Hi, next project: an abrasive waterjet cutting machine for a 1 x 2 m table, with two heads that can cut separate parts at the same time. One head does five-axis work, with bevels up to 45 degrees. The other stays plumb, but it also gets the laminates, which split if the jet has to pierce them. Shops also want to cut round tube from 20 to 90 mm on the same machine. The buyer is an integrator who sets up complete cutting cells in job shops. He brings the pump (4,150 bar, 3.8 l/min, 1/4 inch high-pressure tube), the control cabinet and the fencing. There's 6 bar air on site.

Plate goes up to 1,000 kg per square metre, so 2 t on the table, and work can be 200 mm high. Both table directions need 500 mm/s and should position within 0.05 mm. It's a wet place, full of garnet. They want to cut under water for the noise, then have the table clear of water within about 15 seconds. Whatever the jet eats away, the operator must be able to change without welding. He also has to be able to stop the machine from either front corner. Floor space is 4 x 3 m, with pump, cabinet and operator's desk beside that, and 4.5 m of headroom. The table's edge can't be higher than 1.1 m, and dry weight has to stay under 3.5 t for their truck.

We'd build 25 a year, priced in the middle of the market, so cost counts but not ahead of accuracy. Remember what we are: a sheet-metal and welding shop with a modest machine shop. No mill here takes a large weldment, and there's no money for moulds or dies.

**Design reasoning**

**What the jet, the plate and the water ask for**

The cutting force is tiny. A 0.25 mm orifice passes 1.75 l/min, or 0.029 kg/s at about 910 m/s, so the recoil is 27 N. Two such heads use 3.5 of the pump's 3.8 l/min. The real loads are weight and acceleration:

- The tank holds 2.13 × 1.67 × 0.60 m of water, less 230 l of air: 1.9 t. With 2 t of plate, 3.9 t bears on the floor.
- The bridge with both carriages weighs some 820 kg (estimate). Screws and rotors make it feel like 1,120 kg.

**Layout: two heads on one bridge**

| Choice | Taken | Alternative | Why it loses |
|---|---|---|---|
| What moves | Bridge over a fixed tank | Moving table | It would accelerate 2 t of plate |
| Bridge direction | Along the 2 m side | Along the 1 m side | Carriages come no nearer than 440 mm, so each head gets (1,000 − 440)/2 = 280 mm of width instead of 780 |
| Guides | On their own frame | On the tank's walls | 3.9 t of water and plate would bend them |
| X drive | One rack, a pinion per carriage | Ball screws | Whirling limits a 32 mm screw 3 m long to about 470 rpm; a 20 mm lead needs 1,500 |
| Water to the heads | Free 5 m tube arches on swivels | Tube in a drag chain | Bent to 150 mm radius, the tube would see 190,000 × 3.175/150 = 4,000 MPa |

Each head covers the full 2 m while the other parks 440 mm beyond the table. The bridge travels 1,200 mm: 1,050 bring both heads over the table's whole 1,000, since one nozzle stands 50 mm ahead of the other, and the rest reaches the tube axis behind the slats.

**Keeping the guides straight without a big mill**

Two 152 × 457 mm hollow girders stand on three feet each. The tank stands between them on eight feet of its own, and only thin cover sheet joins the two. Frame and beam are welded, stress-relieved and straightened, and then their rail seats are ground. The beam's are 3.24 m long, so a grinder that takes them, here or outside, has to be found before release. Since no mill here can cut a shoulder in them, each rail on frame and beam is pushed against a row of 5 mm dowel pins.

The beam is a 203 × 305 × 9.5 mm hollow section. With 220 kg of carriages at mid-span it sags 2,200 × 2,682³/(48 × 210,000 × 1.15×10⁸) = 0.04 mm. The bridge's weight lies mostly over the rear guide blocks, at about 4 kN each, or 5 with both carriages at one end, against a rating of 38.7 kN.

**What each axis needs and gets**

| Axis | Drive | Gives | Needs |
|---|---|---|---|
| Y | Two 32 × 20 screws, 7 N m servos | 2π × 7 × 0.9/0.020 = 1,980 N each | 8.4 kN peak stops 1,120 kg in 17 mm |
| X | 48 mm pinion, 2 N m through 10:1 | 2 × 10 × 0.9/0.024 = 750 N | 110 kg at 2 m/s²: 220 N |
| Z | 20 × 5 screw, 3.5 N m, brake | 3.9 kN | 42 kg: 410 N |
| C | Hollow strain wave unit, 80:1 | 63 N m | Inertia and drag of the leads |
| A | Hollow strain wave unit, 100:1, brake | 24 N m | Under 3 N m for the head's weight, 8 for its tube coil |

The jet's line passes through the point where C and A meet, so recoil loads neither. Both Y motors run as a gantry pair. At each end of Y a 100 J damper meets each leg; the bridge brings 140 J (estimate).

**Getting 4,150 bar through the wrist**

The tube runs down the hollow C axis from a right-angle swivel. Around A it makes four turns of 62 mm radius. A 45° tilt spread over that 1,558 mm bends it by 190,000 × 3.175 × 0.785/1,558 = 300 MPa; a single turn would see 1,200. Leads through C run uncut from the carriage and twist 280° either way.

**Water level, wear and laminates**

The overflow holds the water at 830 mm, 50 over the slats. A chamber open below holds 230 l of air. Venting it drops the level by 0.23/(2.13 × 1.67) = 65 mm, to just under the slat tops.

Slats, carriers, liners and wear plates slot together and lift out. The rear liner stands under the tube axis, which has to be unscrewed first; the side liners and all the wear plates wait for it too. For laminates, the plumb head carries an air-driven drill with 360 mm of feed, so the jet starts in a drilled hole. Two posts 99 mm deep hold it level with the nozzle, 3 mm clear of the head's cover; its peak thrust of 600 N bends them by 300 × 99³/(3 × 69,000 × 5.2×10⁵) = 0.003 mm. Tubes turn in a chuck at the rear of the tank, on two adjustable roller steadies.

**Materials and processes for 25 machines**

| Pieces | Material | Process and what it asks |
|---|---|---|
| Frame, beam, legs, lamp arm | Mild steel S235 | Sawn tube, laser-cut plate, welded; seats carry 0.4 mm to grind off |
| Tank, slats, carriers, front panel | Stainless steel 304 | Laser and brake; 2 m panels get holes 1 mm wider |
| Wear plates and liners | Wear steel 450 HB | Flat laser blanks, no bends or threads |
| Carriage saddles, slides, bearing blocks, wrist arm | Aluminium 6061 | Milled from plate or sawn blocks, few holdings |
| Wrist housings, turntable, chuck plate | Aluminium, stainless steel | Turned from bar in two chuckings |
| Wrist hood, gun holsters | PA12 | Nylon powder printing: no mould |
| Carriage hoods, belt cover | Aluminium 5052 | Laser, bent where needed |

Rails, screws, motors, reducers, cutting valves, dosers, drill, chuck and bellows are bought.

**Leads, air and abrasive**

One drag chain runs beside the left guide, and one for each carriage behind the beam. A 42 mm conduit arches from each carriage to its slide. Stop stations on both front corners and a button on the desk share two safety channels.

**Building and servicing it**

Weld and grind the frame, fit the Y guides, drives and legs, then lower in the tank and close the base with its bellows and covers. Bolt on and square the beam; add carriages and slides, then the beam's bellows, wrist and heads, and last the lamp arm, the operator's desk and the lines. Pieces located by paired dowels are first screwed together and set true, then reamed through both. A front hatch reaches the sludge valve. The plumb head's cover comes off and leaves its lid and lines in place.

**Check against the brief**

The model has no second bridge, no added travel for bevels at the edges, no preformed tube arches, no shield for the coil round A, no sealing named for the Z motors and no accuracy limits for the X and Y drives; these, the search for a grinder and the buyer's answers hold up its release.

| Target | Verdict |
|---|---|
| 1 x 2 m table, two heads at once | Partly met: both heads share the bridge's y motion, so they cut like parts together, but different contours only in turn. One head covers the whole table only with the other parked. The buyer must say whether like parts are enough; different contours at once need a second bridge, which must face the first and take over one of its carriages. The machine then weighs 2,750 + (820 − 220) = 3,350 kg before its longer frame and two more Y drives, so the 3.5 t is in doubt, and with full travel for both, the second bridge's 0.56 m long feet bring the depth to 2.64 + 0.56 = 3.2 m, over the 3 m allowed |
| 45° bevels | Met in angle, missed at the edges: the tilted nozzle stands 240 × sin 45° = 170 mm off the C axis, so all-round bevels miss a strip up to that wide. Ask the buyer whether bevelled parts may keep clear of it; if not, travel and tank must grow, and the floor has to be laid out anew: 170 mm more on every side makes 3.97 × 2.98 m, which barely fits |
| 2 t of plate | Met: a slat sees 0.44 N/mm, about 5 MPa at its notch over the middle carrier; the tank bearer below, under 9 N/mm of plate and water, sees 9 × 452²/(2 × 29,000) = 32 MPa over its feet |
| 200 mm high work | Met: about 254 mm under the bridge, 255 under the plumb nozzle |
| 500 mm/s | Met: Y motors turn at 1,500 of 2,000 rpm, X at 1,990 of 4,000 |
| 0.05 mm | To be tested. X is the weak axis: each arcminute of gearbox play costs 0.007 mm, so 7 use up the whole 0.05. Limits for that play, for the rack's pitch error and for the Y screws' play and lead error aren't in the model yet and must be set before the gear motors, rack and screws are ordered |
| Tubes 20 to 90 mm | To be tested; the heads pass over the tube drive by only 5 to 15 mm |
| Laminates without piercing | Met up to 50 mm thick, missed above that: the bit stands 55 mm out of its chuck. Ask the buyer for his thickest laminate; it may need a longer bit. Straight on the head plate, the drill would miss the table's front 99 mm, so its posts bring it level with the nozzle. It stands 102 mm to the nozzle's left, so at the table's right edge the nozzle is over the rim. Held 5 mm above that, it still lets the bit down to 1,135 − 360 = 775 mm, 5 under the slat tops; a feed of 250 mm would miss the last (1,000 + 102) − (1,067 − 32) = 67 mm |
| Cutting under water | Met for plate under 50 mm thick, missed above that; ask the buyer whether thicker plate may stand out of the water |
| Table clear in 15 s | Estimated 7 s, to be tested |
| Wear parts without welding | Met for plate; a tube cut with the jet tilted to the rear can reach the welded bed of the tube axis, so the controller bars it |
| Stop from both front corners | Met: a stop button at each, 820 mm up |
| 4 x 3 m floor | Met: 3.63 × 2.64 m, at both ends of travel |
| 4.5 m headroom | Met on paper: ends at 1.7 m, 1.4 m of straight tube and a 0.85 m crown give 4.0 m |
| Edge under 1.1 m | Met: 950 mm |
| Under 3.5 t dry | Met by estimate: 2,750 kg |
| Wet place, full of garnet | Not shown: bellows and covers shut in the guides and screws, but the Z motors stand bare and their specification names no sealing. It must, as the A motor's does with IP67 |
| Mid-market price | Not costed; bought parts and shop hours have to be priced for 25 a year |

Three more points stay open. The lowest 90 mm of the five-axis head's stroke serve only the tilted head, and the controller bars them when that head stands plumb. It also keeps the tilted head off the tank walls and tube drive. The controller comes in the buyer's cabinet, so he must be given these limits, and the one for tilted cuts in tube, and set them before the first cut. The tube arches flex with every move. Laid in straight, a tube that turns 180° over its 5 m sees at least 190,000 × 3.175 × π/5,000 = 380 MPa, over half its yield (estimate), and far more with its ends 0.9 m apart. So the arches must be preformed, which the model doesn't show yet, and their stress worked out over the whole travel; their fatigue life then needs a test. A crack at 4,150 bar can injure anyone nearby, so each arch runs in a light woven burst sleeve, 16 mm across and tethered at both swivels (the tethers aren't drawn). The test, run with the sleeve on, must show that the free tube still stands up under its weight, and set when the tube is replaced. It must also show that the plumb head's sleeve never rubs on the drill, whose top stands √(54² + 10²) − 29 − 8 = 18 mm from it. The tube's coil round A, bent to 300 MPa at full tilt, still lacks the shield that it needs: a shape has to be worked out that clears the coil as it tightens and opens, the tube's sweep to the tilting head and the lines beside it. A like test must set the coil's replacement.

design.py (build123d, millimetres) builds the pieces and their assembly, and ends with product, the parts list, where each made piece names the folder of its shop programs. Its other words: bodies: what moves as one, the first standing still; joins: how the copies of a body hold; joints: a tree, each at 0 in the pose drawn; couples: gears, screws, belts and cables; cables: drawn only; order: each copy with the way it comes from, and how far; show: about six seconds of the product at work; slings: cloth or cord fast to two bodies; carries: the load of its use; yearly: how many are made in a year; spec: the ratings, loads, sizes and flows of such a product; drives: what moves each axis; tools: tool points with their payload; tolerances: datums, sizes and fits that matter, by piece. Part 1 of 6:

FILE: design.py
"""Abrasive waterjet cutting centre, table 1000 x 2000: one bridge, two carriages, a five-axis and a three-axis head.

Pieces are drawn from the datum of their assembly:
base (floor, front, middle), bridge and carriages (saddle's face, beam's underside), wrist (C axis, under its deck),
head (nozzle's axis, at the height of A) and console. Handed pieces of the base are drawn for the right side.
"""

import math
from collections import defaultdict
from contextlib import contextmanager
from functools import cache
from typing import NamedTuple

from build123d import *


RIGHT, LEFT, BACK, FRONT, UP, DOWN = (1, 0, 0), (-1, 0, 0), (0, 1, 0), (0, -1, 0), (0, 0, 1), (0, 0, -1)
SIDES = (1, -1)

# Stock sheet and plate, and the inside radius that each is bent to
T1, T2, T3, T5, T6, T10, T13, T16, T19 = 1.52, 1.9, 3.04, 4.76, 6.35, 9.53, 12.7, 15.88, 19.05
BEND = {T1: 2, T2: 2.5, T3: 4, T5: 5.5, T6: 10}
LEAD_IN = 0.5  # chamfer of seats and pilots
LONG_PANEL = 1  # holes of sheets 2 m long and more are this much wider, so that all their screws go in
GROUND = 0.4  # taken off the seats of the weldments, after welding
SEAT_T = T19 - GROUND
# Beam and frame are stress-relieved and straightened after welding, and the seats of rails and rack are then ground in one setting.
# Each rail, and the rack, is pushed against a row of stop pins: no mill here takes the weldments to cut a shoulder

# Screws: coarse pitch, clearance hole, and head (diameter, height, key) of each standard
CAP, BUTTON, SUNK, DOWEL = "ISO4762", "ISO7380", "ISO10642", "ISO2338"
PITCH = {3: 0.5, 4: 0.7, 5: 0.8, 6: 1, 8: 1.25, 10: 1.5, 12: 1.75, 24: 3}
CLEAR = {3: 3.4, 4: 4.5, 5: 5.5, 6: 6.6, 8: 9, 10: 11, 12: 13.5}
HEADS = {CAP: {3: (5.5, 3, 2.5), 4: (7, 4, 3), 5: (8.5, 5, 4), 6: (10, 6, 5), 8: (13, 8, 6), 10: (16, 10, 8), 12: (18, 12, 10)},
         BUTTON: {3: (5.7, 1.65, 2), 4: (7.6, 2.2, 2.5), 5: (9.5, 2.75, 3), 6: (10.5, 3.3, 4)},
         SUNK: {6: (13.44, 3.72, 4), 10: (22.4, 6.2, 6)}}
SCREW_NAMES = {CAP: "Cap screw", BUTTON: "Button screw", SUNK: "Countersunk screw"}


class Screws(NamedTuple):
    """Like screws or dowels: the shank points along way from each spot, and takes hold after grip."""
    kind: str
    d: int
    length: float
    grip: float
    way: tuple
    spots: list

    def other_side(self):
        return self._replace(way=(-self.way[0], *self.way[1:]), spots=[(-x, y, z) for x, y, z in self.spots])

    def on(self, side):
        return self if side > 0 else self.other_side()

    def both(self):
        return self, self.other_side()


def row(first, pitch, count):
    return [first + pitch * k for k in range(count)]


def centred(pitch, count, middle=0):
    return row(middle - pitch * (count - 1) / 2, pitch, count)


def circle(pcd, count, start=0):
    return [(pcd / 2 * math.cos(a), pcd / 2 * math.sin(a)) for a in (math.radians(start + 360 * k / count) for k in range(count))]


def corners(a, b):
    return [(u * a / 2, v * b / 2) for u in SIDES for v in SIDES]


class Guide(NamedTuple):
    """A profile rail and its block, to ISO 12090-1."""
    width: float
    height: float
    waist: float
    pitch: float
    screw: int
    counterbore: tuple
    top: float
    gap: float
    block: tuple
    holes: tuple
    depth: float


class BallScrew(NamedTuple):
    """A ball screw with a flanged nut to DIN 69051, hole pattern 1, its bearings and their blocks."""
    d: float
    lead: float
    length: float
    journal: float
    journal_length: float
    fine_pitch: float
    end: tuple
    nut: tuple
    flange: tuple
    nut_holes: tuple
    bolt: int
    bearing: tuple
    lock_nut: tuple
    height: float
    block: tuple
    ears: tuple
    cap: tuple
    coupling: tuple


class Servo(NamedTuple):
    """An AC servo motor: square flange, pilot, square of its holes, body and shaft."""
    flange: float
    thick: float
    pilot: float
    holes: float
    bolt: int
    length: float
    cap: float
    shaft: tuple


class StrainWave(NamedTuple):
    """A hollow strain wave unit with its crossed roller output bearing and seals."""
    flange: tuple
    pcd: float
    bolt: int
    body: float
    depth: float
    face: float
    output: float
    output_pcd: float
    output_bolt: int
    input: float
    input_pcd: float
    bore: float


# Guides, screws, reducers and all motors but those of Z lie under covers
# Journals are ground to k5 and drawn at their nominal size; ball tracks and teeth are drawn as their pitch surfaces
GUIDE_30 = Guide(28, 26, 20.5, 80, 8, (14, 12), 45, 6, (97.4, 60), (40, 40), 10)
GUIDE_25 = Guide(23, 22, 16.6, 60, 6, (11, 9), 40, 5.5, (84, 48), (35, 35), 8)
GUIDE_20 = Guide(20, 17.5, 14.6, 60, 5, (9.5, 8.5), 30, 4.6, (77.5, 44), (36, 32), 6)
Y_SCREW = BallScrew(32, 20, 1390, 25, 55, 1.5, (20, 40), (56, 80), (86, 14, 65), (50.2, 50.2), 8, (52, 15), (38, 12), 50, (66, 8), (114, 25, 92, 10, 45), (T6, 49, 5, 16), (55, 70, 67))
Z_SCREW = BallScrew(20, 5, 570, 15, 36, 1, (12, 25), (36, 51), (58, 10, 44), (33.2, 33.2), 6, (32, 9), (24, 8), 45, (48, 6), (86, 16, 68, 10, 35), (T5, 34, 4, 12), (40, 48, 39))
Y_SERVO = Servo(130, 12, 110, 102.5, 8, 110, 30, (19, 55))
Z_SERVO = Servo(90, 10, 80, 70.7, 6, 170, 38, (14, 37))
A_SERVO = Servo(60, 7, 50, 49.5, 5, 125, 22, (8, 35))
X_SERVO = Servo(105, 10, 68, 84, 6, 215, 25, (22, 63))
C_GEAR = StrainWave((115, 9), 102, 4, 90, 27.5, 21, 76, 57, 4, 42, 35.5, 29)
A_GEAR = StrainWave((84, 7), 74, 3, 64, 28.5, 20, 54, 40, 3, 32, 25.5, 19)
INPUT_END, C_RATIO, A_RATIO, X_BODY = 6, 80, 100, 70

# The table lies from y = 245 to 1245 for both heads; Y runs on behind it, to the tube axis.
# Z1 has 350: its lowest 90 let the tilted head reach the slats, and the controller bars them to the plumb one. Z2 ends at the slats.
CARRIAGE_XS, TABLE_HALF, PARK = (-477, 1305), 1000, 1440
X1_RANGE, X2_RANGE = (-PARK - CARRIAGE_XS[0], TABLE_HALF - CARRIAGE_XS[0]), (-TABLE_HALF - CARRIAGE_XS[1], PARK - CARRIAGE_XS[1])
Y_RANGE, Z1_RANGE, Z2_RANGE, C_RANGE, A_RANGE = (-400, 800), (-300, 50), (-255, 0), (-190, 370), (-45, 45)
PROBE_STROKE, DRILL_STROKE, NEEDLE_LIFT = 40, 360, 2

# Base frame
DEPTH, RIM_Z = 2100, 950
MID_Y = DEPTH / 2
END_Y = T3 + T13
GIRDER_W, GIRDER_H, GIRDER_WALL, GIRDER_R, GIRDER_X, GIRDER_Z = 152.4, 457.2, 7.94, 16, 1166, 120
GIRDER_TOP, GIRDER_OUT = GIRDER_Z + GIRDER_H, GIRDER_X + GIRDER_W / 2
CROSS_W, CROSS_H, CROSS_WALL, CROSS_R, CROSS_Z = 152.4, 76.2, 6.35, 12, 140
CROSS_HALF, CROSS_YS = GIRDER_X - GIRDER_W / 2, [*row(470, 480, 3), 1980]
FOOT_YS, FOOT_PAD, FOOT_D, FOOT_THREAD = centred(950, 3, MID_Y), 100, 90, 24
END_PLATE = [(1068, 88), (1241, 88), (1308, 420), (1308, 753), (1244, 888), (1030, 888), (1030, 120), (1068, 120)]
STRIP_X, STRIP_Z, STRIP_YS = 1306, (415, 610), centred(1980, 2, MID_Y) + [MID_Y]
SKIRT = [(GIRDER_OUT, 110), (GIRDER_OUT, 175), (STRIP_X - 2 * T2, 405), (STRIP_X - 2 * T2, 455)]
SKIRT_R = 60
PANEL_Z, RIM_X, RIM_LIP = 95, 1250, 889
HATCH, HATCH_AT, STAY_D, STAY_AT = (185, 265), (48, 250), 25.4, (326, 465)
STOP_X, STOP_Z, STOP_BOX = 1150, 820, (72, 55)
HOLSTER_X, HOLSTER_Z, ELBOW, PEG = 1100, 680, (1185, 713), (1182, 230)
Y_TRAY, Y_TRAY_W = (700, 2070), 95
BOX_X, BOX = -500, (500, 140, 300)  # connector box
MANIFOLD, MANIFOLD_FOOT, MANIFOLD_Z = (60, 40, 118), (100, 5), 170  # air and abrasive
SQUARE, SQUARE_WALL, SQUARE_R = 76.2, 4.76, 9  # the hollow section of mast, tank bearers and tube bed

# Water: a mast behind the tank carries the tee and a swivel for each head; a whip arches from there to a swivel on the head's slide
MAST_X, MAST_Y, MAST_TOP, MAST_HEAD, TEE, TEE_Z, TEE_NUT = 70, 2350, 1400, (340, 130), (50, 25), 1100, 15
SWIVEL, SWIVEL_STUD, SWIVEL_NUT, SWIVEL_HOLE = (32, 70), (22, 1.5, 30), (18, 14), 36
MAST_BACK, SWIVEL_TOP = MAST_Y + SQUARE / 2, SWIVEL[1] + SWIVEL_NUT[1]
MAST_SWIVELS = [(x, MAST_BACK + TEE[1] / 2, MAST_TOP) for x in centred(280, 2, MAST_X)]
PRESSURE_TUBE, BURST_SLEEVE, WHIP_LENGTH, WHIP_R = 6.35, 16, 5000, 850
PRESSURE_BEND = 32  # the least radius of 1/4 inch tube for 4150 bar

# Tank and table. The tank stands on bearers and feet of its own, so that water and work don't bend the frame of the guides
TANK_X, TANK_Y, TANK_FLANGE, TANK_FOLD = 1067, (113, 1787), 43, 160
BEARER_YS, FOOT_BOSS, TANK_FOOT_X = row(230, 480, 4), (50.8, 50), 615
BEARER_Z = GIRDER_Z - T19 + FOOT_BOSS[1]
FLOOR_Z, TANK_TOP, TANK_BACK = BEARER_Z + SQUARE + T5, RIM_Z - T3, TANK_Y[1] + T5
SLAT_Y, SLAT_H, TABLE_Z, SLAT_XS = (150, 1270), 90, 780, centred(45, 46)
CARRIER_PITCH, SLOT_W, SLOT_DEPTH, NOTCH = 545, 3.4, 45, (8, 12)
CARRIER_YS = centred(CARRIER_PITCH, 3, sum(SLAT_Y) / 2)
# All that a jet can reach is slotted together and lifts out: slats, carriers, liners and wear plates
LINED_Y, LINED_HALF, WEAR_PLATES, WEAR_Z = (120, 1449), TANK_X - 3, 3, FLOOR_Z + T6
WEAR_PITCH = (LINED_Y[1] - LINED_Y[0]) / WEAR_PLATES
LINER_X, LINER_YS, LINER_TOP, LINER_SLOT, HOOK_Z, HOOK = 1040, (135, 1435), 770, 7.5, 640, 30
BALLAST_Y, BALLAST_Z, BALLAST_AIR = 1540, (330, 775), (0, 1787, 700)
DRAIN, OVERFLOW, PIPE = (600, 280), (850, 850), (48.3, 3.7)
VENT, VENT_OUTLET, VENT_LENGTH, VENT_PIPE = (250, 745), (70, 60), 175, 140  # 230 l of air leave the ballast in 7 s
SLUDGE, SLUDGE_PIPE, SLUDGE_WAY = (HATCH_AT[0], 285), (60.3, 3.9), (120, 80)  # spent garnet is pumped out behind the hatch
DRY_Z, BALLAST_VALVES_X = 905, -120  # the overflow holds the water at 830, and the vented ballast lets it fall under the slats
LEAD_HOLE, TUBE_LEAD = (2010, 640), (-810, DRY_Z + 10)
LEVEL_SWITCH = (600, 890)
LEVEL_LEAD_X = (-1096, -1079)  # its lead runs over the Y bellows, and drops between them and the tank
BED_Y, BED_TOP = 1490, 761
TUBE_Y, TUBE_Z, TUBE_FACE, DRUM, CHUCK, STEADY_X = 1360, 860, -463, (150, 260), (125, 58), -45
SPINDLE, CHUCK_PLATE, CHUCK_BORE = (80, 20), (12, 3), 32  # the plate's thickness, and its collar round the spindle
CHUCK_REGISTER, CHUCK_PCD = (95, 4), 108  # DIN 6350, size 125
SPINDLE_FACE = TUBE_FACE + SPINDLE[1]
CHUCK_X = SPINDLE_FACE + CHUCK_PLATE[0]
STEADY_SHIFTS, GUARD_X, GUARD_R, GUARD_ARC = (0, 122), (-425, -335), 88, 115
STEADY_BAR, STEADY_BAR_Z, KNOB, KNOB_Z = (38.1, T13), TUBE_Z + 48, (40, 25, 10, 20), 925
STEADY_BAR_DROP = 35  # each bar is set down its fork's slots for thinner tubes, so that its knob stays under the heads
WORK_PLATE, SAMPLE = (500, 440, T10), (114.3, 440, -135, 980)

# Y axis
BAR_W, BAR_H, RAIL_X, BAR_Y = 50.8, 127, 1130, (160, 1910)
BAR_TOP, BAR_IN, BAR_OUT = GIRDER_TOP + BAR_H - GROUND, RAIL_X - BAR_W / 2, RAIL_X + BAR_W / 2 - GROUND  # the screw's blocks are shimmed true to the rail
Y_RAIL_LENGTH, Y_RAIL_HOLES, Y_RAIL_MID, Y_BLOCK_YS = 1720, 22, 1030, (650, 1000)
Y_SADDLE_Z = BAR_TOP + GUIDE_30.top
Y_SADDLE_TOP, LOCK_WASHER = Y_SADDLE_Z + SEAT_T, (13.5, 8.7, 2.5)
Y_SCREW_X, Y_SCREW_Z, Y_SHOULDER, Y_HOLDER = BAR_OUT + Y_SCREW.height, 645, 1765, (830, 890, 72)
# 5 past each end of Y the nut's screws or its holder reach the rim of a switch's face, and each leg meets a damper of 100 J and 25 stroke;
# the bridge, with its screws and rotors, brings 140 J at full speed, and its motors alone stop it in 17
Y_SWITCH_YS, Y_SWITCH_Z, SWITCH_D, SWITCH_OUT, SWITCH_TAIL = (416, 1726), 612, 18, 10, 45
DAMPER_AT, DAMPER, DAMPER_STUD, DAMPER_BOSS, BUFFER = (1130, 765), (94, 25), (25, 1.5, 25), (44.45, 30), (30, 20)
Y_COVER, Y_CAR = [(1085, 885), (1240, 885), (1300, 755), (1300, 612)], (570, 1130)
Y_FOLD, FRAME_T, FABRIC = 24, 8, 3
LEG_X, LEG_KNEE, LEG_Z = (1262, 1420), 690, Y_COVER[-1][1]
LEG_FLANK = [(LEG_X[1], RIM_Z + 100), (LEG_X[1], LEG_KNEE), (STRIP_X, LEG_Z)]  # upright, then drawn in to the strip
LEG_MID, LEG_WALL_MID, LEG_RIBS = sum(LEG_X) / 2, (sum(LEG_X) + T13 - T6) / 2, (780, 900)

# Bridge
BRIDGE_Y, BRIDGE_Z, BEAM_END = 900, 1055, 1810
BRIDGE, LEG_TOP = Pos(0, BRIDGE_Y, BRIDGE_Z), BRIDGE_Z - 2 * SEAT_T
LEG = [(918, LEG_TOP), (712, 862), (712, LEG_Z), (1070, LEG_Z), (1070, 860), (1165, LEG_TOP)]
LEG_COVER, LEG_COVER_AT = (335, 150), (891, 775)
LEG_PLATE_W, LEG_PLATE_END = 172, 1245
BEAM_W, BEAM_H, BEAM_WALL, BEAM_R, SADDLE_T = 203.2, 304.8, 9.53, 19, 31
BEAM_Y = SADDLE_T + GUIDE_25.top + SEAT_T
BEAM_HALF = BEAM_END - T2 - T6
PAD_W, RACK_LENGTH, X_RAIL_HOLES, X_RAIL_ZS = 38.1, 3000, 54, (60, 250)
X_RAIL_LENGTH = X_RAIL_HOLES * GUIDE_25.pitch
RACK_Y, RACK, RACK_Z, PINION_D, PINION_Y = 120, (22, 24), BEAM_H + SEAT_T, 48, 166  # module 2, 24 teeth
# 10 past the outer ends of X a switch trips, and one on the left carriage 8 after the two are as near as they may come; 10 further on is a buffer. A carriage stops in 7
X_STOP, X_BUFFER, X_SWITCH, NEAR_SWITCH = PARK + 186, (135, 385), (175, 385), (165, 415)
X_COVER, X_FOLD = [(2, 2), (2, 410), (200, 500), (300, 500), (500, 410), (500, 2)], 40
# A floor shuts the X way against spray and carries its bellows; its front steps down under the carriages' soles
WAY_FLOOR, WAY_FLOOR_XS = [(-25, -16), (35, -16), (35, 0), (X_COVER[-1][0], 0)], (LEG_MID - LEG_PLATE_W / 2 - 2, LEG_MID + LEG_PLATE_W / 2 + 2, 1800)
X_TRAY, X_TRAY_END = (2500, 130, 40), (370, 75, 1437)
ARM_X, ARM_W, ARM_DEPTH, ARM_REAR, ARM_TOP, ARM_TIP, ARM_R = -1470, 60, 180, 820, 1796, -268, 965
ARM_BASE, TIP_BAR = (160, 220), 12.7
ARM_HOLE = (ARM_X, ARM_REAR - ARM_DEPTH / 2)

# Carriages
SADDLE_W, SADDLE_STOCK, SADDLE_H = 279.4, 31.75, 806
HALF, TOP_Z = SADDLE_W / 2, SADDLE_H + T19
CARRIAGE_HALF = HALF + T6
CHEEK = [(0, 2), (0, TOP_Z), (65, TOP_Z), (110, 745), (220, 725), (390, 610), (390, 470), (503, 412), (503, 2), (455, 2), (455, 365), (38, 365), (38, 2)]
HOOD = [(60, TOP_Z), (60, 795), (106, 740), (218, 720), (385, 607), (385, 467), (498, 409), (498, 5)]
TIE, TIES = 19.05, [(385, 540), (498, 300), (498, 60)]
DECK_Z, DECK_END, X_BLOCK_X = 375, 310, 85
MESH_SLACK, FELT_X = 2, 75  # each gear motor slides on its deck to set its pinion's mesh; a felt pinion oils the rack
BOARD, BOARD_AT, STANDOFF, VALVES_AT = (100, 60, 1.6), (-72, 260), 10, (85, 265)
BOARD_HOLES, BOARD_PITCH, BOARD_TERMINALS = corners(90, 50), 5.08, (44.5, 24.5)
BRIDGE_BOX, CARRIAGE_BOX, SLIDE_BOX, SLIDE_BOX_ZS = (160, 116, 90), (180, 120, 67), (70, 40, 100), (640, 490)
CARRIAGE_BOX_TOP, GROMMETS, GROMMET_LENGTH = DECK_Z - 3, (22, 34, 50), 8
GLAND_D, CONDUIT_D, GLAND_AT = 40, 42, 0.4
CONDUIT_X = -85  # each conduit arches to the left of its Z motor, and sinks past it with the slide

# Z axes
Z_FRONT, Z_FOLD, EAR = -103, 19, 12
Z_RAIL_X, Z_RAIL_LENGTH, Z_RAIL_MID, Z_BLOCK_ZS = 85, 620, 455, (520, 656)
Z_SHOULDER, Z_HOLDER = 720, (490, 530, 70)
SLIDE_Z, SLIDE_FACE, SLIDE_WEB, SLIDE_LEGS = (478, 698), -105, 25, (60, 110)
TOOL_FACE = SLIDE_FACE - T19
STOP_POST_D, STOP_POSTS, Z_STOP_AT = 25.4, {"lower": 150, "long": 200, "upper": 30, "carriage": 110}, (85, -55)
PLATE_SCREW_Y = 11  # top plate and sole plate carry the stops, and are screwed on near the saddle's face

# Wrist
C_Y, C_Z, A_DROP = -305, 530, 355
WRIST_HALF, WRIST_NOSE, WRIST_TOP, WRIST_WALL = 75.5, -430, 739, 3
WRIST_CHEEK = [(SLIDE_FACE, 478), (SLIDE_FACE, 715), (-147, 717), (-200, 740), (-300, 655), (WRIST_NOSE + 20, 610), (WRIST_NOSE + 20, C_Z), (-198, C_Z), (-150, 478)]
WRIST_HOOD = [(WRIST_NOSE - WRIST_WALL, C_Z), (WRIST_NOSE - WRIST_WALL, 645), (-290, WRIST_TOP + WRIST_WALL), (SLIDE_FACE, WRIST_TOP + WRIST_WALL), (SLIDE_FACE, C_Z)]
STATOR, STATOR_Z, ROTOR, C_CASE, C_CASE_TOP, LINER = (85, 64, 13), 46, (62.8, 51), 102, 82, (25.4, 0.9)
TURNTABLE, TURNTABLE_Z, COIL_TRAY, WRIST_WAY, C_LEAD, C_GROMMET = 120, -64, 210, 86, 37, 20
YOKE_SPIGOT, YOKE_PCD = (94, 6), 106
YOKE_Z = TURNTABLE_Z - T1 - T13
WRIST_ARM_W, WRIST_ARM_Y, WRIST_ARM_WALL, BELT_ROOM, BELT_ROOM_R = 110, (125, 170), 8, 70, 12
TILT_SEAT, TILT_SPIGOT, TILT_FLANGE, WRIST_COVER = 95, 56, 96, (-45, -166)
PULLEY_TEETH, BELT_PITCH, BELT_TEETH, BELT_W, PULLEY_Y = 24, 3, 179, 9, 139.5
BELT_SLACK, NUT_PLATE, GASKET = 3, (62, 36), (1.5, 1.25)  # the motor slides to tension the belt; the gasket is free and squeezed
A_MOTOR_Z = -A_DROP + BELT_PITCH * (BELT_TEETH - PULLEY_TEETH) / 2
YOKE_LINE, C_LOOP, A_COIL = (-90, 86), (88, -50), (62, 11)  # radius and height of the turn on the tray; radius and pitch of the coil round A
TUBE_SLOT = 7
TUBE_SLOT_Z = C_LOOP[1] + TUBE_SLOT / 2
C_SWIVEL, C_SWIVEL_Z, C_SWIVEL_NUT, SWIVEL_BRACKET_W, HOSE_HOLE_X = (32, 38), 134, (16, 10), 80, -38  # the pressure tube runs down the C axis from a swivel under the hood
TUBE_CLAMP, TUBE_CLAMP_Z, UNION, UNION_Z = (24, 40, 30), -305, (19, 34), -232
ARM_LINE = (-WRIST_ARM_W / 2 - T1 - TUBE_CLAMP[0] / 2, sum(WRIST_ARM_Y) / 2)
POST, POST_Y, POST_Z, HOPPER_Y = 25.4, -235, (600, 1035), -430
LINE_POST_W, LINE_POSTS = 38.1, [(50, -170, 713), (-48, -245, 640)]  # each carries a whip's swivel

# Heads
TIP, HEAD_BACK, BRACKET_W, BRACKET_T, SHELF_Z, BRACKET_TOP = 240, 55, 80, 12, (-40, -16), 35
NOZZLE_TUBE, CLAMP_W, CLAMP_FRONT, CLAMP_GAP = 14.3, 74, -38, 1
FOCUS = (7.62, 76.2, 0.76)  # standard focusing tube: diameter, length, bore
ORIFICE = 0.25  # 1.75 l/min at 4150 bar, so that a pump of 3.8 feeds both heads
PROBE_BOX, PROBE_BOX_Z, PROBE_BLOCK, PROBE_Y, PROBE_END = (88.9, 152.4, 75, 6.35), -50, (44, 48), -82, -135
PROBE_TOP, PROBE_BEVEL = PROBE_BOX_Z + PROBE_BOX[1], 5
PROBE_CAP, PROBE_GLAND, PROBE_UNIONS = (25, 0, PROBE_Y), (16, 28, -100), [(8, k * 28, -58) for k in SIDES]  # thread, x and y of each, in the box's top
FLAT_Y, FLAT_Z, HEAD_POST, SPLASH = -255, 220, (76.2, 50.8), (64, 6)
COVER_HALF, COVER_NOSE, COVER_BACK, COVER_Z, COVER_FACETS = 70, -352, -178, (240, 620, 704), 6
COVER_FRONT, COVER_R = COVER_NOSE - COVER_HALF - 4, 13
COVER_BAR_ZS, COVER_BAR_END = (405, 600, COVER_Z[2] - T13 / 2), -212
COVER_TOP = [(COVER_FRONT, COVER_Z[1]), (COVER_NOSE, COVER_Z[1]), (-272, COVER_Z[2]), (TOOL_FACE - 0.5, COVER_Z[2])]
HEAD_CHEEK = [(TOOL_FACE, COVER_Z[2]), (COVER_BACK + 1, COVER_Z[2]), (COVER_BACK + 1, 400), (-145, 365), (TOOL_FACE, 365)]
DOSER_X, DOSER, DOSER_Z = 55, (54, 106, 366), 720
DRILL_X, DRILL_Y, DRILL_D, DRILL_Z, DRILL_EARS = -102, FLAT_Y, 55, (350, 1026), (450, 760)  # drawn back, the bit clears the rim with the nozzle on the slats; fed out, it reaches the slats with the nozzle over the rim
DRILL_FACE = DRILL_Y + 32  # the front of its posts

# Console
CONSOLE_X, CONSOLE_Y, CONSOLE_HALF, CONSOLE_Z, CASTOR, CASTOR_H = -2070, 250, 225, 100, 50, 70
CONSOLE_FOOT = CONSOLE_Z + T10
CONSOLE_FRONT = [(240, CONSOLE_FOOT + 0.5), (122, 1030), (250, 1190), (510, 1400), (585, 1412)]
CONSOLE_REAR = [(585, 1408), (585, 1170), (425, 950), (385, 600), (440, CONSOLE_FOOT + 0.5)]
CONSOLE_MID, CRADLE_HALF, CRADLE_W, CRADLE_Z = 340, 129, 260, (CONSOLE_Z - T6, 232)
CONSOLE_TUBE, CONSOLE_TUBE_R, CASTOR_BOSS = (28.575, 2), 60, (31.75, 16)
CONSOLE_LEG = [(95, -CRADLE_HALF - T6, 207), (95, -205, 207), (225, -345, 183), (225, -345, CASTOR_H + CASTOR_BOSS[1])]  # the right front one, from the foot's middle
CASTOR_AT = [(x, CONSOLE_MID + y) for x, y in corners(2 * CONSOLE_LEG[-1][0], 2 * CONSOLE_LEG[-1][1])]
CONSOLE_DOOR = (400, 300)

# Screws of the base
FRONT_PANEL_SCREWS = Screws(BUTTON, 5, 16, T3, BACK, [(1048, 0, z) for z in (160, 520, 870)])
STAY_SCREWS = Screws(BUTTON, 5, 16, T3, BACK, [(k * STAY_AT[0], 0, STAY_AT[1]) for k in SIDES])
HATCH_SCREWS = Screws(BUTTON, 3, 6, T2, BACK, [(HATCH_AT[0] + u, -T2, HATCH_AT[1] + v) for u, v in corners(HATCH[0] - 20, HATCH[1] - 20)])
FRONT_RIM_SCREWS = Screws(BUTTON, 5, 8, T3, DOWN, [(x, 88, RIM_Z) for x in centred(660, 4)])
RIM_SCREWS = Screws(BUTTON, 5, 8, T3, DOWN, [(1092, y, RIM_Z) for y in centred(660, 4, MID_Y)])
STRIP_SCREWS = Screws(BUTTON, 5, 12, T2, LEFT, [(STRIP_X, y, 560) for y in STRIP_YS])
LAP_SCREWS = Screws(BUTTON, 5, 16, 2 * T2, LEFT, [(STRIP_X, y, 440) for y in STRIP_YS])
SKIRT_SCREWS = Screws(BUTTON, 5, 10, T2, LEFT, [(GIRDER_OUT + T2, y, 146) for y in centred(660, 4, MID_Y)])
TRAY_SCREWS = Screws(BUTTON, 5, 16, 3 * T2, RIGHT, [(-STRIP_X - T2, y, z) for _, y, z in LAP_SCREWS.spots if y > Y_TRAY[0]])
STOP_SCREWS = Screws(CAP, 4, 16, 6, BACK, [(STOP_X + k * 27, T3 - 6, STOP_Z + k * 27) for k in SIDES])
HOLSTER_SCREWS = Screws(CAP, 5, 16, 6, BACK, [(HOLSTER_X + k * 14, T3 - 6, HOLSTER_Z + 44) for k in SIDES])
BOX_SCREWS = Screws(CAP, 6, 10, 3, DOWN, [(BOX_X + k * (BOX[0] / 2 + 15), CROSS_YS[-1], CROSS_Z + CROSS_H + 3) for k in SIDES])
FRAME_EARTH_SCREW = Screws(CAP, 5, 10, 1, DOWN, [(BOX_X + BOX[0] / 2 + 70, CROSS_YS[-1], CROSS_Z + CROSS_H + 1)])
DRUM_SCREWS = Screws(CAP, 8, 20, T6, LEFT, [(TUBE_FACE + T6, TUBE_Y + u, TUBE_Z + v) for u, v in circle(120, 4, 45)])
CHUCK_PLATE_SCREWS = Screws(CAP, 8, 20, 6.5, LEFT, [(SPINDLE_FACE + 6.5, TUBE_Y + u, TUBE_Z + v) for u, v in circle(62, 3, 90)])
CHUCK_SCREWS = Screws(CAP, 8, 60, 48, LEFT, [(CHUCK_X + 48, TUBE_Y + u, TUBE_Z + v) for u, v in circle(CHUCK_PCD, 3, 30)])
BED_SCREWS = [Screws(CAP, 6, 12, T6, DOWN, [(x - 42, BED_Y + k * 16, BED_TOP + T6) for k in SIDES]) for x in (TUBE_FACE, *[STEADY_X + shift for shift in STEADY_SHIFTS])]
GUARD_SCREWS = Screws(BUTTON, 5, 8, T2, DOWN, [(x, BED_Y + 5, BED_TOP + T2) for x in centred(60, 2, sum(GUARD_X) / 2)])
STEADY_BAR_SCREWS = Screws(CAP, 6, 20, T6, LEFT, [(STEADY_X + T6, TUBE_Y + k * 62, STEADY_BAR_Z + STEADY_BAR[1] / 2) for k in SIDES])

# Screws of the Y axis
Y_RAIL_SCREWS = Screws(CAP, 8, 30, 14, DOWN, [(RAIL_X, y, BAR_TOP + 14) for y in centred(GUIDE_30.pitch, Y_RAIL_HOLES, Y_RAIL_MID)])
Y_BLOCK_SCREWS = Screws(CAP, 8, 30, SEAT_T + LOCK_WASHER[2], DOWN, [(RAIL_X + u, y + v, Y_SADDLE_TOP + LOCK_WASHER[2]) for y in Y_BLOCK_YS for u, v in corners(*GUIDE_30.holes)])
Y_HOLDER_SCREWS = Screws(CAP, 8, 35, SEAT_T, DOWN, [(Y_SCREW_X + u, sum(Y_HOLDER[:2]) / 2 + v, Y_SADDLE_TOP) for u, v in corners(44, 32)])
Y_PLATE_SCREWS = Screws(CAP, 10, 35, T19, FRONT, [(1121, BAR_Y[1] + T19, z) for z in (605, 685)])
Y_FRAME_HOLES = [(1130, 871), (1215, 871), (1262, 803), (1286, 700), (1286, 630)]
Y_END_SCREWS = [Screws(BUTTON, 5, 20, T13, way, [(x, y, z) for x, z in Y_FRAME_HOLES]) for way, y in ((BACK, T3), (FRONT, DEPTH - T3))]
Y_FLANGE_SCREWS = [Screws(BUTTON, 5, 12, T6, way, [(x, y, z) for x, z in Y_FRAME_HOLES[:2]]) for way, y in ((FRONT, Y_CAR[0] + T6), (BACK, Y_CAR[1] - T6))]
LEG_COVER_SCREWS = Screws(BUTTON, 5, 10, T1, LEFT, [(LEG_X[1] + T1, LEG_COVER_AT[0] + u, LEG_COVER_AT[1] + v) for u, v in corners(LEG_COVER[0] - 30, LEG_COVER[1] - 26)])

# Screws of the bridge
BEAM_SCREWS = Screws(CAP, 12, 35, SEAT_T, DOWN, [(LEG_MID + u, 190 + v, 0) for u, v in corners(100, 264)])
ARM_SCREWS = Screws(CAP, 10, 30, T13, DOWN, [(ARM_X + u, ARM_HOLE[1] + v, T13) for u, v in corners(120, 140)])
TIP_BAR_PITCH = ARM_DEPTH - 2 * T3 - TIP_BAR
ARM_TIP_SCREWS = Screws(BUTTON, 4, 10, T3, BACK, [(ARM_X + u, ARM_TIP - T3, ARM_TOP - ARM_DEPTH / 2 + v) for u, v in corners(34, TIP_BAR_PITCH)])
WAY_FLOOR_SCREWS = [Screws(BUTTON, 5, 10, T2, UP, [(x, BEAM_Y + BEAM_W / 2 + k * 70, -T2) for x in xs for k in SIDES]) for xs in (centred(480, 6), centred(300, 2, sum(WAY_FLOOR_XS[1:]) / 2))]
X_RAIL_SCREWS = [Screws(CAP, 6, 25, 13, BACK, [(x, BEAM_Y - SEAT_T - 13, z) for x in centred(GUIDE_25.pitch, X_RAIL_HOLES)]) for z in X_RAIL_ZS]
RACK_SCREWS = Screws(CAP, 6, 30, 18, DOWN, [(x, RACK_Y + 9, RACK_Z + 18) for x in centred(125, 24)])
X_TRAY_SCREWS = Screws(BUTTON, 6, 12, T2, FRONT, [(x, BEAM_Y + BEAM_W + T2, X_TRAY[2] + 55) for x in centred(700, 4)])
TRAY_END_SCREWS = X_TRAY_SCREWS._replace(spots=[(x, *X_TRAY_SCREWS.spots[0][1:]) for x in centred(300, 2, X_TRAY_END[2])])
TRAY_FLOOR, TRAY_BACK = X_TRAY[2] + T2, BEAM_Y + BEAM_W + T2
BRIDGE_BOX_SCREWS = Screws(BUTTON, 5, 12, 3 + T2, FRONT, [(k * (BRIDGE_BOX[0] / 2 + 14), TRAY_BACK + 3, X_TRAY[2] + 55) for k in SIDES])
X_FRAME_HOLES = [(20, 60), (20, 220), (20, 385), (250, 480), (480, 385), (480, 220), (480, 110)]
X_END_SCREWS = Screws(BUTTON, 5, 16, T2 + T6, LEFT, [(BEAM_END, y, z) for y, z in X_FRAME_HOLES])
X_FRAME_SCREWS = Screws(BUTTON, 5, 12, T6, RIGHT, [(HALF, y, z) for y, z in X_FRAME_HOLES[3:]])
MANIFOLD_SCREWS = Screws(CAP, 6, 12, MANIFOLD_FOOT[1], DOWN, [(k * 40, 0, MANIFOLD_FOOT[1]) for k in SIDES])
TEE_SCREWS = Screws(CAP, 5, 30, TEE[1], DOWN, [(k * 15, 16, TEE[1]) for k in SIDES])

# Screws of a carriage and its slide
X_BLOCK_SCREWS = Screws(CAP, 6, 30, SADDLE_T - 7, BACK, [(k * X_BLOCK_X + u, 7, z + v) for k in SIDES for z in X_RAIL_ZS for u, v in corners(*GUIDE_25.holes)])
DECK_SCREWS = Screws(CAP, 6, 40, SADDLE_T - 7, BACK, [(x, 7, DECK_Z + T16 / 2) for x in (-118, -45, 45, 118)])
CHEEK_SADDLE_SCREWS = Screws(SUNK, 6, 20, T6, LEFT, [(CARRIAGE_HALF, SADDLE_T / 2, z) for z in (140, 320, 560, 760)])
CHEEK_DECK_SCREWS = Screws(SUNK, 6, 20, T6, LEFT, [(CARRIAGE_HALF, y, DECK_Z + T16 / 2) for y in (110, 215)])
CHEEK_TIE_SCREWS = Screws(SUNK, 6, 20, T6, LEFT, [(CARRIAGE_HALF, y - TIE / 2, z) for y, z in TIES])
HOOD_SCREWS = Screws(BUTTON, 5, 12, T2, FRONT, [(k * 90, y + T2, z) for k in SIDES for y, z in [(HOOD[0][0], SADDLE_H + 10), *TIES]])
TOP_SCREWS = Screws(CAP, 10, 35, T19, DOWN, [(x, PLATE_SCREW_Y, TOP_Z) for x in (-115, -58, 58, 115)])
SOLE_SCREWS = Screws(SUNK, 10, 30, T13, UP, [(x, PLATE_SCREW_Y, -T13) for x in (-120, *centred(30, 3, Z_STOP_AT[0]))])
Z_RAIL_SCREWS = Screws(CAP, 5, 20, 9, BACK, [(Z_RAIL_X, -9, z) for z in centred(GUIDE_20.pitch, 11, Z_RAIL_MID)])
Z_BLOCK_SCREWS = Screws(CAP, 5, 30, 25, BACK, [(k * Z_RAIL_X + u, -GUIDE_20.top - 25, z + v) for k in SIDES for z in Z_BLOCK_ZS for v, u in corners(*GUIDE_20.holes)])
Z_HOLDER_SCREWS = Screws(CAP, 6, 30, SLIDE_WEB - 7, BACK, [(u, SLIDE_FACE + 7, sum(Z_HOLDER[:2]) / 2 + v) for u, v in corners(54, 20)])
TOOL_SCREWS = Screws(CAP, 8, 30, T19, BACK, [(k * 48, TOOL_FACE, z) for k in SIDES for z in (492, 684)])
STOP_POST_SCREWS = {"lower": Screws(CAP, 8, 25, T13, UP, [(*Z_STOP_AT, -T13)]), "upper": Screws(CAP, 8, 30, T19, DOWN, [(*Z_STOP_AT, TOP_Z)]),
                    "carriage": Screws(CAP, 8, 20, T6, RIGHT, [(HALF, 215, 420)])}
STOP_POST_SCREWS["long"], TARGET_SCREW = STOP_POST_SCREWS["lower"], Screws(CAP, 8, 20, T6, LEFT, [(-HALF, *NEAR_SWITCH)])
EAR_ZS = (-EAR / 2, SLIDE_Z[0] + EAR / 2, SLIDE_Z[1] - EAR / 2, SADDLE_H + EAR / 2)
EAR_SCREWS = [Screws(BUTTON, 4, 10, T1, LEFT, [(HALF + T1, SLIDE_FACE + SLIDE_WEB / 2, z)]) for z in EAR_ZS]
SIDE_COVER_SCREWS = Screws(BUTTON, 4, 10, T1, LEFT, [(HALF + T1, SLIDE_FACE + SLIDE_WEB / 2, z) for z in centred(130, 2, sum(SLIDE_Z) / 2)])
BOARD_SCREWS = Screws(BUTTON, 3, 6, BOARD[2], DOWN, [(BOARD_AT[0] + u, BOARD_AT[1] + v, DECK_Z + T16 + STANDOFF + BOARD[2]) for u, v in BOARD_HOLES])
CARRIAGE_BOX_SCREWS = Screws(CAP, 5, 16, 3, FRONT, [(k * 28, DECK_END + 3, DECK_Z + T16 / 2) for k in SIDES])
DECK_EARTH_SCREW = Screws(CAP, 5, 10, 1, DOWN, [(15, 270, DECK_Z + T16 + 1)])
SLIDE_BOX_SCREWS = [Screws(CAP, 4, 12, 3, BACK, [(0, TOOL_FACE - 3, z + k * (SLIDE_BOX[2] / 2 + 10)) for k in SIDES]) for z in SLIDE_BOX_ZS]
VALVES_SCREWS = Screws(CAP, 4, 25, 15, DOWN, [(VALVES_AT[0] + k * 36, VALVES_AT[1], DECK_Z + T16 + 15) for k in SIDES])

# Screws of the wrist; those of its bracket count from the carriage's datum
WRIST_DECK_SCREWS = Screws(SUNK, 6, 35, T19, FRONT, [(x, SLIDE_FACE, C_Z + T19 / 2) for x in centred(45, 3)])
WRIST_CHEEK_SCREWS = [Screws(SUNK, 6, 20, T10, LEFT, [(WRIST_HALF + T10, y, z) for y, z in spots]) for spots in (
    [(SLIDE_FACE - T19 / 2, z) for z in (510, 600, 700)], [(y, C_Z + T19 / 2) for y in (-170, -250, -380)])]
WRIST_HOOD_SCREWS = [Screws(BUTTON, 4, 12, WRIST_WALL, BACK, [(k * 35, WRIST_NOSE - WRIST_WALL, C_Z + T19 / 2) for k in SIDES]),
                     Screws(BUTTON, 4, 12, WRIST_WALL, DOWN, [(k * 35, SLIDE_FACE - T19 / 2, WRIST_TOP + WRIST_WALL) for k in SIDES])]
POST_SCREWS = Screws(CAP, 6, 35, POST, RIGHT, [(-WRIST_HALF - T10 - POST, POST_Y, z) for z in (620, 680)])
HOPPER_SCREWS = Screws(CAP, 6, 35, POST, FRONT, [(-WRIST_HALF - T10 - POST / 2, POST_Y + POST / 2, POST_Z[1] - z) for z in (15, 55)])
C_GEAR_SCREWS = Screws(CAP, 4, 20, C_GEAR.flange[1], UP, [(u, v, -C_GEAR.flange[1]) for u, v in circle(C_GEAR.pcd, 12)])
C_CASE_SCREWS = Screws(CAP, 5, 20, 8, DOWN, [(u, v, T19 + 8) for u, v in circle(118, 4, 45)])
C_HUB_SCREWS = Screws(CAP, 3, 10, 6, DOWN, [(u, v, C_GEAR.depth + INPUT_END + 6) for u, v in circle(C_GEAR.input_pcd, 6)])
C_CAP_SCREWS = Screws(CAP, 4, 12, T5, DOWN, [(u, v, C_CASE_TOP + T5) for u, v in circle((C_CASE + STATOR[0]) / 2, 4, 45)])
C_CAP_REAR_SCREWS = C_CAP_SCREWS._replace(spots=C_CAP_SCREWS.spots[:2])
SWIVEL_FOOT_SCREWS = Screws(CAP, 4, 16, T5 + T3, DOWN, [(u, v, z + T3) for u, v, z in C_CAP_SCREWS.spots[2:]])  # the cap's front two hold the bracket too
C_SWIVEL_SCREWS = Screws(BUTTON, 5, 10, T3, BACK, [(k * 9, -C_SWIVEL[0] / 2 - T3, C_SWIVEL_Z + 12) for k in SIDES])
TURNTABLE_SCREWS = Screws(CAP, 4, 16, 11, UP, [(u, v, -C_GEAR.face - 11) for u, v in circle(C_GEAR.output_pcd, 12)])
YOKE_SCREWS = Screws(CAP, 5, 25, T13 + T1, UP, [(u, v, YOKE_Z) for u, v in circle(YOKE_PCD, 4, 45)])
WRIST_ARM_SCREWS = Screws(SUNK, 6, 25, T13, DOWN, [(u, sum(WRIST_ARM_Y) / 2 + v, YOKE_Z + T13) for u, v in corners(90, 24)])
TILT_SCREWS = Screws(CAP, 5, 40, WRIST_ARM_Y[0] - TILT_SEAT, BACK, [(u, TILT_SEAT, v - A_DROP) for u, v in corners(91, 33)])
A_GEAR_SCREWS = Screws(CAP, 3, 16, A_GEAR.flange[1], BACK, [(u, TILT_SEAT - A_GEAR.flange[1], v - A_DROP) for u, v in circle(A_GEAR.pcd, 12)])
STUB_SCREWS = Screws(CAP, 3, 10, 6, FRONT, [(u, TILT_SEAT + A_GEAR.depth + INPUT_END + 6, v - A_DROP) for u, v in circle(A_GEAR.input_pcd, 6)])
BELT_COVER_SCREWS = Screws(BUTTON, 4, 12, T2 + GASKET[1], FRONT, [(k * 45, WRIST_ARM_Y[1] + GASKET[1] + T2, z) for k in SIDES for z in (-125, -240, -A_DROP)])
MOTOR_COVER_SCREWS = Screws(BUTTON, 4, 8, T1, LEFT, [(WRIST_ARM_W / 2 + T1, sum(WRIST_ARM_Y) / 2, z) for z in (-150, -270)])
TUBE_CLAMP_SCREWS = Screws(CAP, 5, 35, TUBE_CLAMP[0] + T1, RIGHT, [(ARM_LINE[0] - TUBE_CLAMP[0] / 2, ARM_LINE[1] + k * 13, TUBE_CLAMP_Z) for k in SIDES])

# Screws of a head; those of the flat head's mounting count from the carriage's datum
TILT_FLANGE_SCREWS = Screws(CAP, 3, 16, 11, BACK, [(u, TILT_SEAT - A_GEAR.face - 11, v) for u, v in circle(A_GEAR.output_pcd, 12)])
BRACKET_SCREWS = Screws(CAP, 6, 25, BRACKET_T, BACK, [(k * 30, HEAD_BACK - BRACKET_T, z) for k in SIDES for z in (-4, 22)])
GUSSET_SCREWS = Screws(BUTTON, 4, 8, T3, LEFT, [(BRACKET_W / 2 + T3, y, z) for y, z in ((49, -13), (49, -32), (12, -28))])
CLAMP_SCREWS = Screws(CAP, 6, 30, 18 + CLAMP_GAP / 2, BACK, [(k * 14, -18, sum(SHELF_Z) / 2) for k in SIDES])
BOX_MOUNT_SCREWS = Screws(CAP, 5, 16, T6, BACK, [(k * 28, CLAMP_FRONT - T6, sum(SHELF_Z) / 2) for k in SIDES])
BOX_CORNERS = [(u, PROBE_BOX_Z + PROBE_BOX[1] / 2 + v) for u, v in corners(PROBE_BOX[0] - PROBE_BOX[3], PROBE_BOX[1] - 30)]
BOX_BACK_SCREWS = Screws(BUTTON, 3, 12, T6, FRONT, [(x, CLAMP_FRONT, z) for x, z in BOX_CORNERS])
BOX_LID_SCREWS = Screws(BUTTON, 3, 10, T3, BACK, [(x, CLAMP_FRONT - T6 - PROBE_BOX[2] - T3, z) for x, z in BOX_CORNERS])
PROBE_SCREWS = Screws(CAP, 4, 55, PROBE_BLOCK[1], UP, [(k * 16, PROBE_Y + k * 16, PROBE_BOX_Z - PROBE_BLOCK[1]) for k in SIDES])
RING_SCREWS = Screws(BUTTON, 4, 10, T3, UP, [(k * 8, PROBE_Y, PROBE_END - T3) for k in SIDES])
HEAD_POST_SCREWS = Screws(SUNK, 6, 35, T19, FRONT, [(x, SLIDE_FACE, FLAT_Z + z) for x, _, z in BRACKET_SCREWS.spots])
LINE_POST_SCREWS = [Screws(SUNK, 6, 35, T19, FRONT, [(x + k * 10, SLIDE_FACE, z) for k in SIDES]) for x, _, z in LINE_POSTS]
COVER_BAR_SCREWS = Screws(CAP, 5, 30, TIE, BACK, [(k * 30, TOOL_FACE - TIE, z) for k in SIDES for z in COVER_BAR_ZS])
COVER_SCREWS = Screws(BUTTON, 5, 12, T1, LEFT, [(COVER_HALF + T1, COVER_BAR_END + 12, z) for z in COVER_BAR_ZS])
HEAD_CHEEK_SCREWS = COVER_SCREWS._replace(spots=[(x, -155, z) for x, _, z in COVER_SCREWS.spots])
COVER_LID_SCREWS = Screws(BUTTON, 5, 10, T1, DOWN, [(k * 60, y, COVER_Z[2] + T1) for k in SIDES for y in (-135, -177)])
DOSER_SCREWS = Screws(CAP, 6, 20, 6, BACK, [(DOSER_X - DOSER[0] / 2 - 14, TOOL_FACE - 6, DOSER_Z + z) for z in (32, 68)])
DRILL_SCREWS = Screws(CAP, 6, 20, 6, BACK, [(DRILL_X - 40, DRILL_FACE - 6, z + k * 15) for z in DRILL_EARS for k in SIDES])
DRILL_POST_SCREWS = Screws(SUNK, 6, 35, T19, FRONT, [(DRILL_X - 25, SLIDE_FACE, z + k * 15) for z in DRILL_EARS for k in SIDES])

# Dowels, m6 in reamed H7 holes, locate what carries the nozzles
# Where there are two, the pieces are screwed together and set true first, and the holes are then reamed through both at once
Y_PLATE_DOWELS = Screws(DOWEL, 8, 32, T19, FRONT, [(1121, BAR_Y[1] + T19, z) for z in (626, 664)])
BEAM_DOWELS = Screws(DOWEL, 12, 35, SEAT_T, DOWN, [(LEG_MID, y, 0) for y in centred(264, 2, 190)])
DECK_DOWELS = Screws(DOWEL, 6, 45, SADDLE_T, BACK, [(k * 63, 0, DECK_Z + T16 / 2) for k in SIDES])
TOP_DOWELS = Screws(DOWEL, 6, 32, T19, DOWN, [(k * 98, SADDLE_T / 2, TOP_Z) for k in SIDES])
TOOL_DOWELS = Screws(DOWEL, 6, 32, T19, BACK, [(k * 48, TOOL_FACE, 615 + k * 45) for k in SIDES])
WRIST_DECK_DOWELS = Screws(DOWEL, 6, 32, T19, FRONT, [(k * 23, SLIDE_FACE, C_Z + T19 / 2) for k in SIDES])
WRIST_ARM_DOWELS = Screws(DOWEL, 6, 26, T13, DOWN, [(k * 45, sum(WRIST_ARM_Y) / 2, YOKE_Z + T13) for k in SIDES])
YOKE_DOWEL = Screws(DOWEL, 5, 24, T13 + T1, UP, [(-YOKE_PCD / 2, 0, YOKE_Z)])
BRACKET_DOWELS = Screws(DOWEL, 5, 24, BRACKET_T, BACK, [(k * 30, HEAD_BACK - BRACKET_T, 9) for k in SIDES])
STOP_PIN = Screws(DOWEL, 5, 12, 4, DOWN, [])  # it stands 4 high, under the guide blocks
Y_RAIL_PINS = STOP_PIN._replace(spots=[(RAIL_X - (GUIDE_30.width + STOP_PIN.d) / 2, y, BAR_TOP + STOP_PIN.grip) for y in centred(5 * GUIDE_30.pitch, 5, Y_RAIL_MID)])
X_RAIL_PINS = [STOP_PIN._replace(way=BACK, spots=[(x, BEAM_Y - SEAT_T - STOP_PIN.grip, z - (GUIDE_25.width + STOP_PIN.d) / 2) for x in centred(8 * GUIDE_25.pitch, 7)]) for z in X_RAIL_ZS]
RACK_PINS = STOP_PIN._replace(spots=[(x, RACK_Y - STOP_PIN.d / 2, RACK_Z + STOP_PIN.grip) for x in centred(500, 6)])


# Features that many pieces share; each acts on the piece that is being built
def at_x(x):
    return Plane.YZ.offset(x)


def at_y(y):
    return Plane.XZ.offset(-y)


def at_z(z):
    return Plane.XY.offset(z)


def facing(spot, way):
    """A place at spot whose z axis points along way."""
    return Plane(spot, z_dir=way).location


def block(xs, ys, zs, mode=Mode.ADD):
    with Locations((sum(xs) / 2, sum(ys) / 2, sum(zs) / 2)):
        Box(abs(xs[1] - xs[0]), abs(ys[1] - ys[0]), abs(zs[1] - zs[0]), mode=mode)


def about(size, middle=0):
    return middle - size / 2, middle + size / 2


def rod(d, length, way, *spots, mode=Mode.ADD):
    with Locations(*[facing(spot, way) for spot in spots]):
        Cylinder(d / 2, length, align=(Align.CENTER, Align.CENTER, Align.MIN), mode=mode)


def bore(d, depth, way, *spots):
    rod(d, depth, way, *spots, mode=Mode.SUBTRACT)


def turned(profile, way=UP, *spots, mode=Mode.ADD):
    """Revolves a profile of (diameter, length along way) about an axis through each spot."""
    outline = Face(Wire.make_polygon([(d / 2, 0, along) for d, along in profile]))
    with Locations(*[facing(spot, way) for spot in spots or [(0, 0, 0)]]):
        add(Solid.revolve(outline, 360, Axis.Z), mode=mode)


def seat(d, depth, way, spot):
    """A bore with a lead-in chamfer."""
    turned([(0, 0), (d + 2 * LEAD_IN, 0), (d, LEAD_IN), (d, depth), (0, depth)], way, spot, mode=Mode.SUBTRACT)

def clearance(*sets, counterbore=None, wide=0):
    """Clearance holes for sets of screws; counterbore is (diameter, depth), and wide opens them further."""
    for screws in sets:
        hole, (head, _, _) = CLEAR[screws.d] + wide, HEADS[screws.kind][screws.d]
        if screws.kind == SUNK:
            mouth = [(0, 0), (head, 0), (hole, (head - hole) / 2)]
        elif counterbore:
            mouth = [(0, -counterbore[1]), (counterbore[0], -counterbore[1]), (counterbore[0], 0), (hole, 0)]
        else:
            mouth = [(0, 0), (hole, 0)]
        turned([*mouth, (hole, screws.grip), (0, screws.grip)], screws.way, *screws.spots, mode=Mode.SUBTRACT)


def blind_thread(d, depth, way, *spots, start=0):
    """A tapped hole with its deeper core hole and the drill's point."""
    core, end = round(d - PITCH[d] + 0.01, 1), start + depth
    floor = end + 2 * PITCH[d]
    turned([(0, start), (d, start), (d, end), (core, end), (core, floor), (0, floor + 0.3 * core)], way, *spots, mode=Mode.SUBTRACT)


def tapped(*sets, through=None):
    """Tapped holes for sets of screws: blind, or through a wall of that thickness."""
    for screws in sets:
        if through:
            turned([(0, screws.grip), (screws.d, screws.grip), (screws.d, screws.grip + through), (0, screws.grip + through)], screws.way, *screws.spots, mode=Mode.SUBTRACT)
        else:
            blind_thread(screws.d, math.ceil(screws.length - screws.grip + 1.5 * PITCH[screws.d]), screws.way, *screws.spots, start=screws.grip)


def dowel_holes(dowels, through=None):
    """Reamed holes in the piece that is located; with through, in both pieces of that thickness together."""
    bore(dowels.d, through or dowels.grip, dowels.way, *dowels.spots)


def dowel_seats(dowels):
    """Blind reamed holes in the piece that the dowels are pressed into."""
    d, floor = dowels.d, dowels.length + 2
    turned([(0, dowels.grip), (d, dowels.grip), (d, floor), (0, floor + 0.3 * d)], dowels.way, *dowels.spots, mode=Mode.SUBTRACT)


def to_side(side):
    """Mirrors a piece that is drawn for the right side, if it is the left one."""
    if side < 0:
        mirror(about=Plane.YZ, mode=Mode.REPLACE)


def shifted(line, offsets):
    """An open line with each of its sides moved to the left by its own offset."""
    points = [Vector(p) for p in line]
    normals = [Vector(0, 0, 1).cross(b - a).normalized() for a, b in zip(points, points[1:])]
    moved = [points[0] + normals[0] * offsets[0]]
    for p, m, n, a, b in zip(points[1:], normals, normals[1:], offsets, offsets[1:]):
        c = m.dot(n)
        moved.append(p + m * ((a - b * c) / (1 - c * c)) + n * ((b - a * c) / (1 - c * c)))
    return moved + [points[-1] + normals[-1] * offsets[-1]]


def rounded(points, radii):
    """A polygon whose corners, by their numbers, are rounded."""
    face = Face(Wire.make_polygon(points))
    for k, radius in radii.items():
        face = face.fillet_2d(radius, [face.vertices().sort_by_distance(points[k])[0]])
    return face


def folded(line, t, radius=None):
    """The section of a bent sheet: one face follows line, the metal lies to its left (t > 0) or right."""
    near, far, radius = [Vector(p) for p in line], shifted(line, [t] * (len(line) - 1)), radius or BEND[abs(t)]
    radii = {}
    for k in range(1, len(near) - 1):
        near_is_outside = ((near[k] - near[k - 1]).cross(near[k + 1] - near[k]).Z > 0) == (t > 0)
        radii[k] = radius + abs(t) * near_is_outside
        radii[2 * len(near) - 1 - k] = radius + abs(t) * (not near_is_outside)
    return rounded(near + far[::-1], radii)


def band(line, start, end):
    """The outline between two offsets to the right of line."""
    return shifted(line, [-o for o in start]) + shifted(line, [-o for o in end])[::-1]


def hollow_section(w, h, wall, r):
    RectangleRounded(w, h, r)
    RectangleRounded(w - 2 * wall, h - 2 * wall, max(r - wall, 0.5), mode=Mode.SUBTRACT)


def on_slope(line, k, share, x=0):
    """A place on side k of a line in the y-z plane, whose z axis points to the left of the line and y along it."""
    a, b = (Vector(x, *p) for p in line[k:k + 2])
    return Plane(a + (b - a) * share, x_dir=RIGHT, z_dir=Vector(RIGHT).cross(b - a)).location


def spot_of(place, x=0, y=0, z=0):
    return tuple((place * Pos(x, y, z)).position)


def way_of(place, way=UP):
    return tuple(Vector(spot_of(place, *way)) - place.position)


def moved(screws, place):
    return screws._replace(way=way_of(place, screws.way), spots=[spot_of(place, *p) for p in screws.spots])


def flange_screws(servo, length):
    return Screws(CAP, servo.bolt, length, servo.thick, UP, [(u, v, -servo.thick) for u, v in corners(servo.holes, servo.holes)])


def nut_screws(screw):
    return Screws(CAP, screw.bolt, 25 if screw.bolt == 8 else 20, screw.flange[1], UP, [(u, v, -screw.flange[1]) for u, v in corners(*screw.nut_holes)])


def block_length(screw):
    return 2 * screw.bearing[1] + screw.block[1]


def ear_screws(screw):
    _, thick, pitch, d, length = screw.ears
    return Screws(CAP, d, length, thick, BACK, [(k * pitch / 2, screw.height - thick, screw.block[1] - block_length(screw) / 2) for k in SIDES])


def cap_screws(screw):
    thick, pitch, d, length = screw.cap
    return Screws(CAP, d, length, thick, UP, [(u, v, -2 * screw.bearing[1] - thick) for u, v in corners(pitch, pitch)])


def far_end(screw):
    """The place of the floating bearing's block, turned end for end."""
    return Pos(0, 0, screw.length) * Rot(0, 180, 0)


# Places of the drives: a screw's thread runs along z from its fixed bearing, and y points to its blocks' seat
def y_screw_at(side):
    return Plane((side * Y_SCREW_X, Y_SHOULDER, Y_SCREW_Z), x_dir=(0, 0, side), z_dir=FRONT).location


def y_nut_at(side):
    return y_screw_at(side) * Pos(0, 0, Y_SHOULDER - Y_HOLDER[1])


def y_motor_at(side):
    return Plane((side * Y_SCREW_X, BAR_Y[1] + T19, Y_SCREW_Z), x_dir=RIGHT, z_dir=FRONT).location


Z_SCREW_AT = Plane((0, -Z_SCREW.height, Z_SHOULDER), x_dir=LEFT, z_dir=DOWN).location
Z_NUT_AT = Z_SCREW_AT * Pos(0, 0, Z_SHOULDER - Z_HOLDER[1])
Z_MOTOR_AT = Plane((0, -Z_SCREW.height, TOP_Z), x_dir=LEFT, z_dir=DOWN).location
X_MOTOR_AT = Plane((0, PINION_Y, DECK_Z + T16), x_dir=LEFT, z_dir=DOWN).location
A_MOTOR_AT = Plane((0, WRIST_ARM_Y[0], A_MOTOR_Z), x_dir=RIGHT, z_dir=BACK).location
C_GEAR_AT, A_GEAR_AT = Rot(180, 0, 0), Plane((0, TILT_SEAT, -A_DROP), x_dir=RIGHT, z_dir=FRONT).location
Y_MOTOR_SCREWS, Z_MOTOR_SCREWS = moved(flange_screws(Y_SERVO, 25), y_motor_at(1)), moved(flange_screws(Z_SERVO, 25), Z_MOTOR_AT)
X_MOTOR_SCREWS = moved(flange_screws(X_SERVO, 35)._replace(grip=X_SERVO.thick + T16), X_MOTOR_AT)
A_MOTOR_SCREWS = moved(flange_screws(A_SERVO, 20)._replace(grip=A_SERVO.thick + WRIST_ARM_WALL), A_MOTOR_AT)
Y_EAR_SCREWS = [moved(ear_screws(Y_SCREW), y_screw_at(1) * end) for end in (Pos(), far_end(Y_SCREW))]
Z_EAR_SCREWS = [moved(ear_screws(Z_SCREW), Z_SCREW_AT * end) for end in (Pos(), far_end(Z_SCREW))]
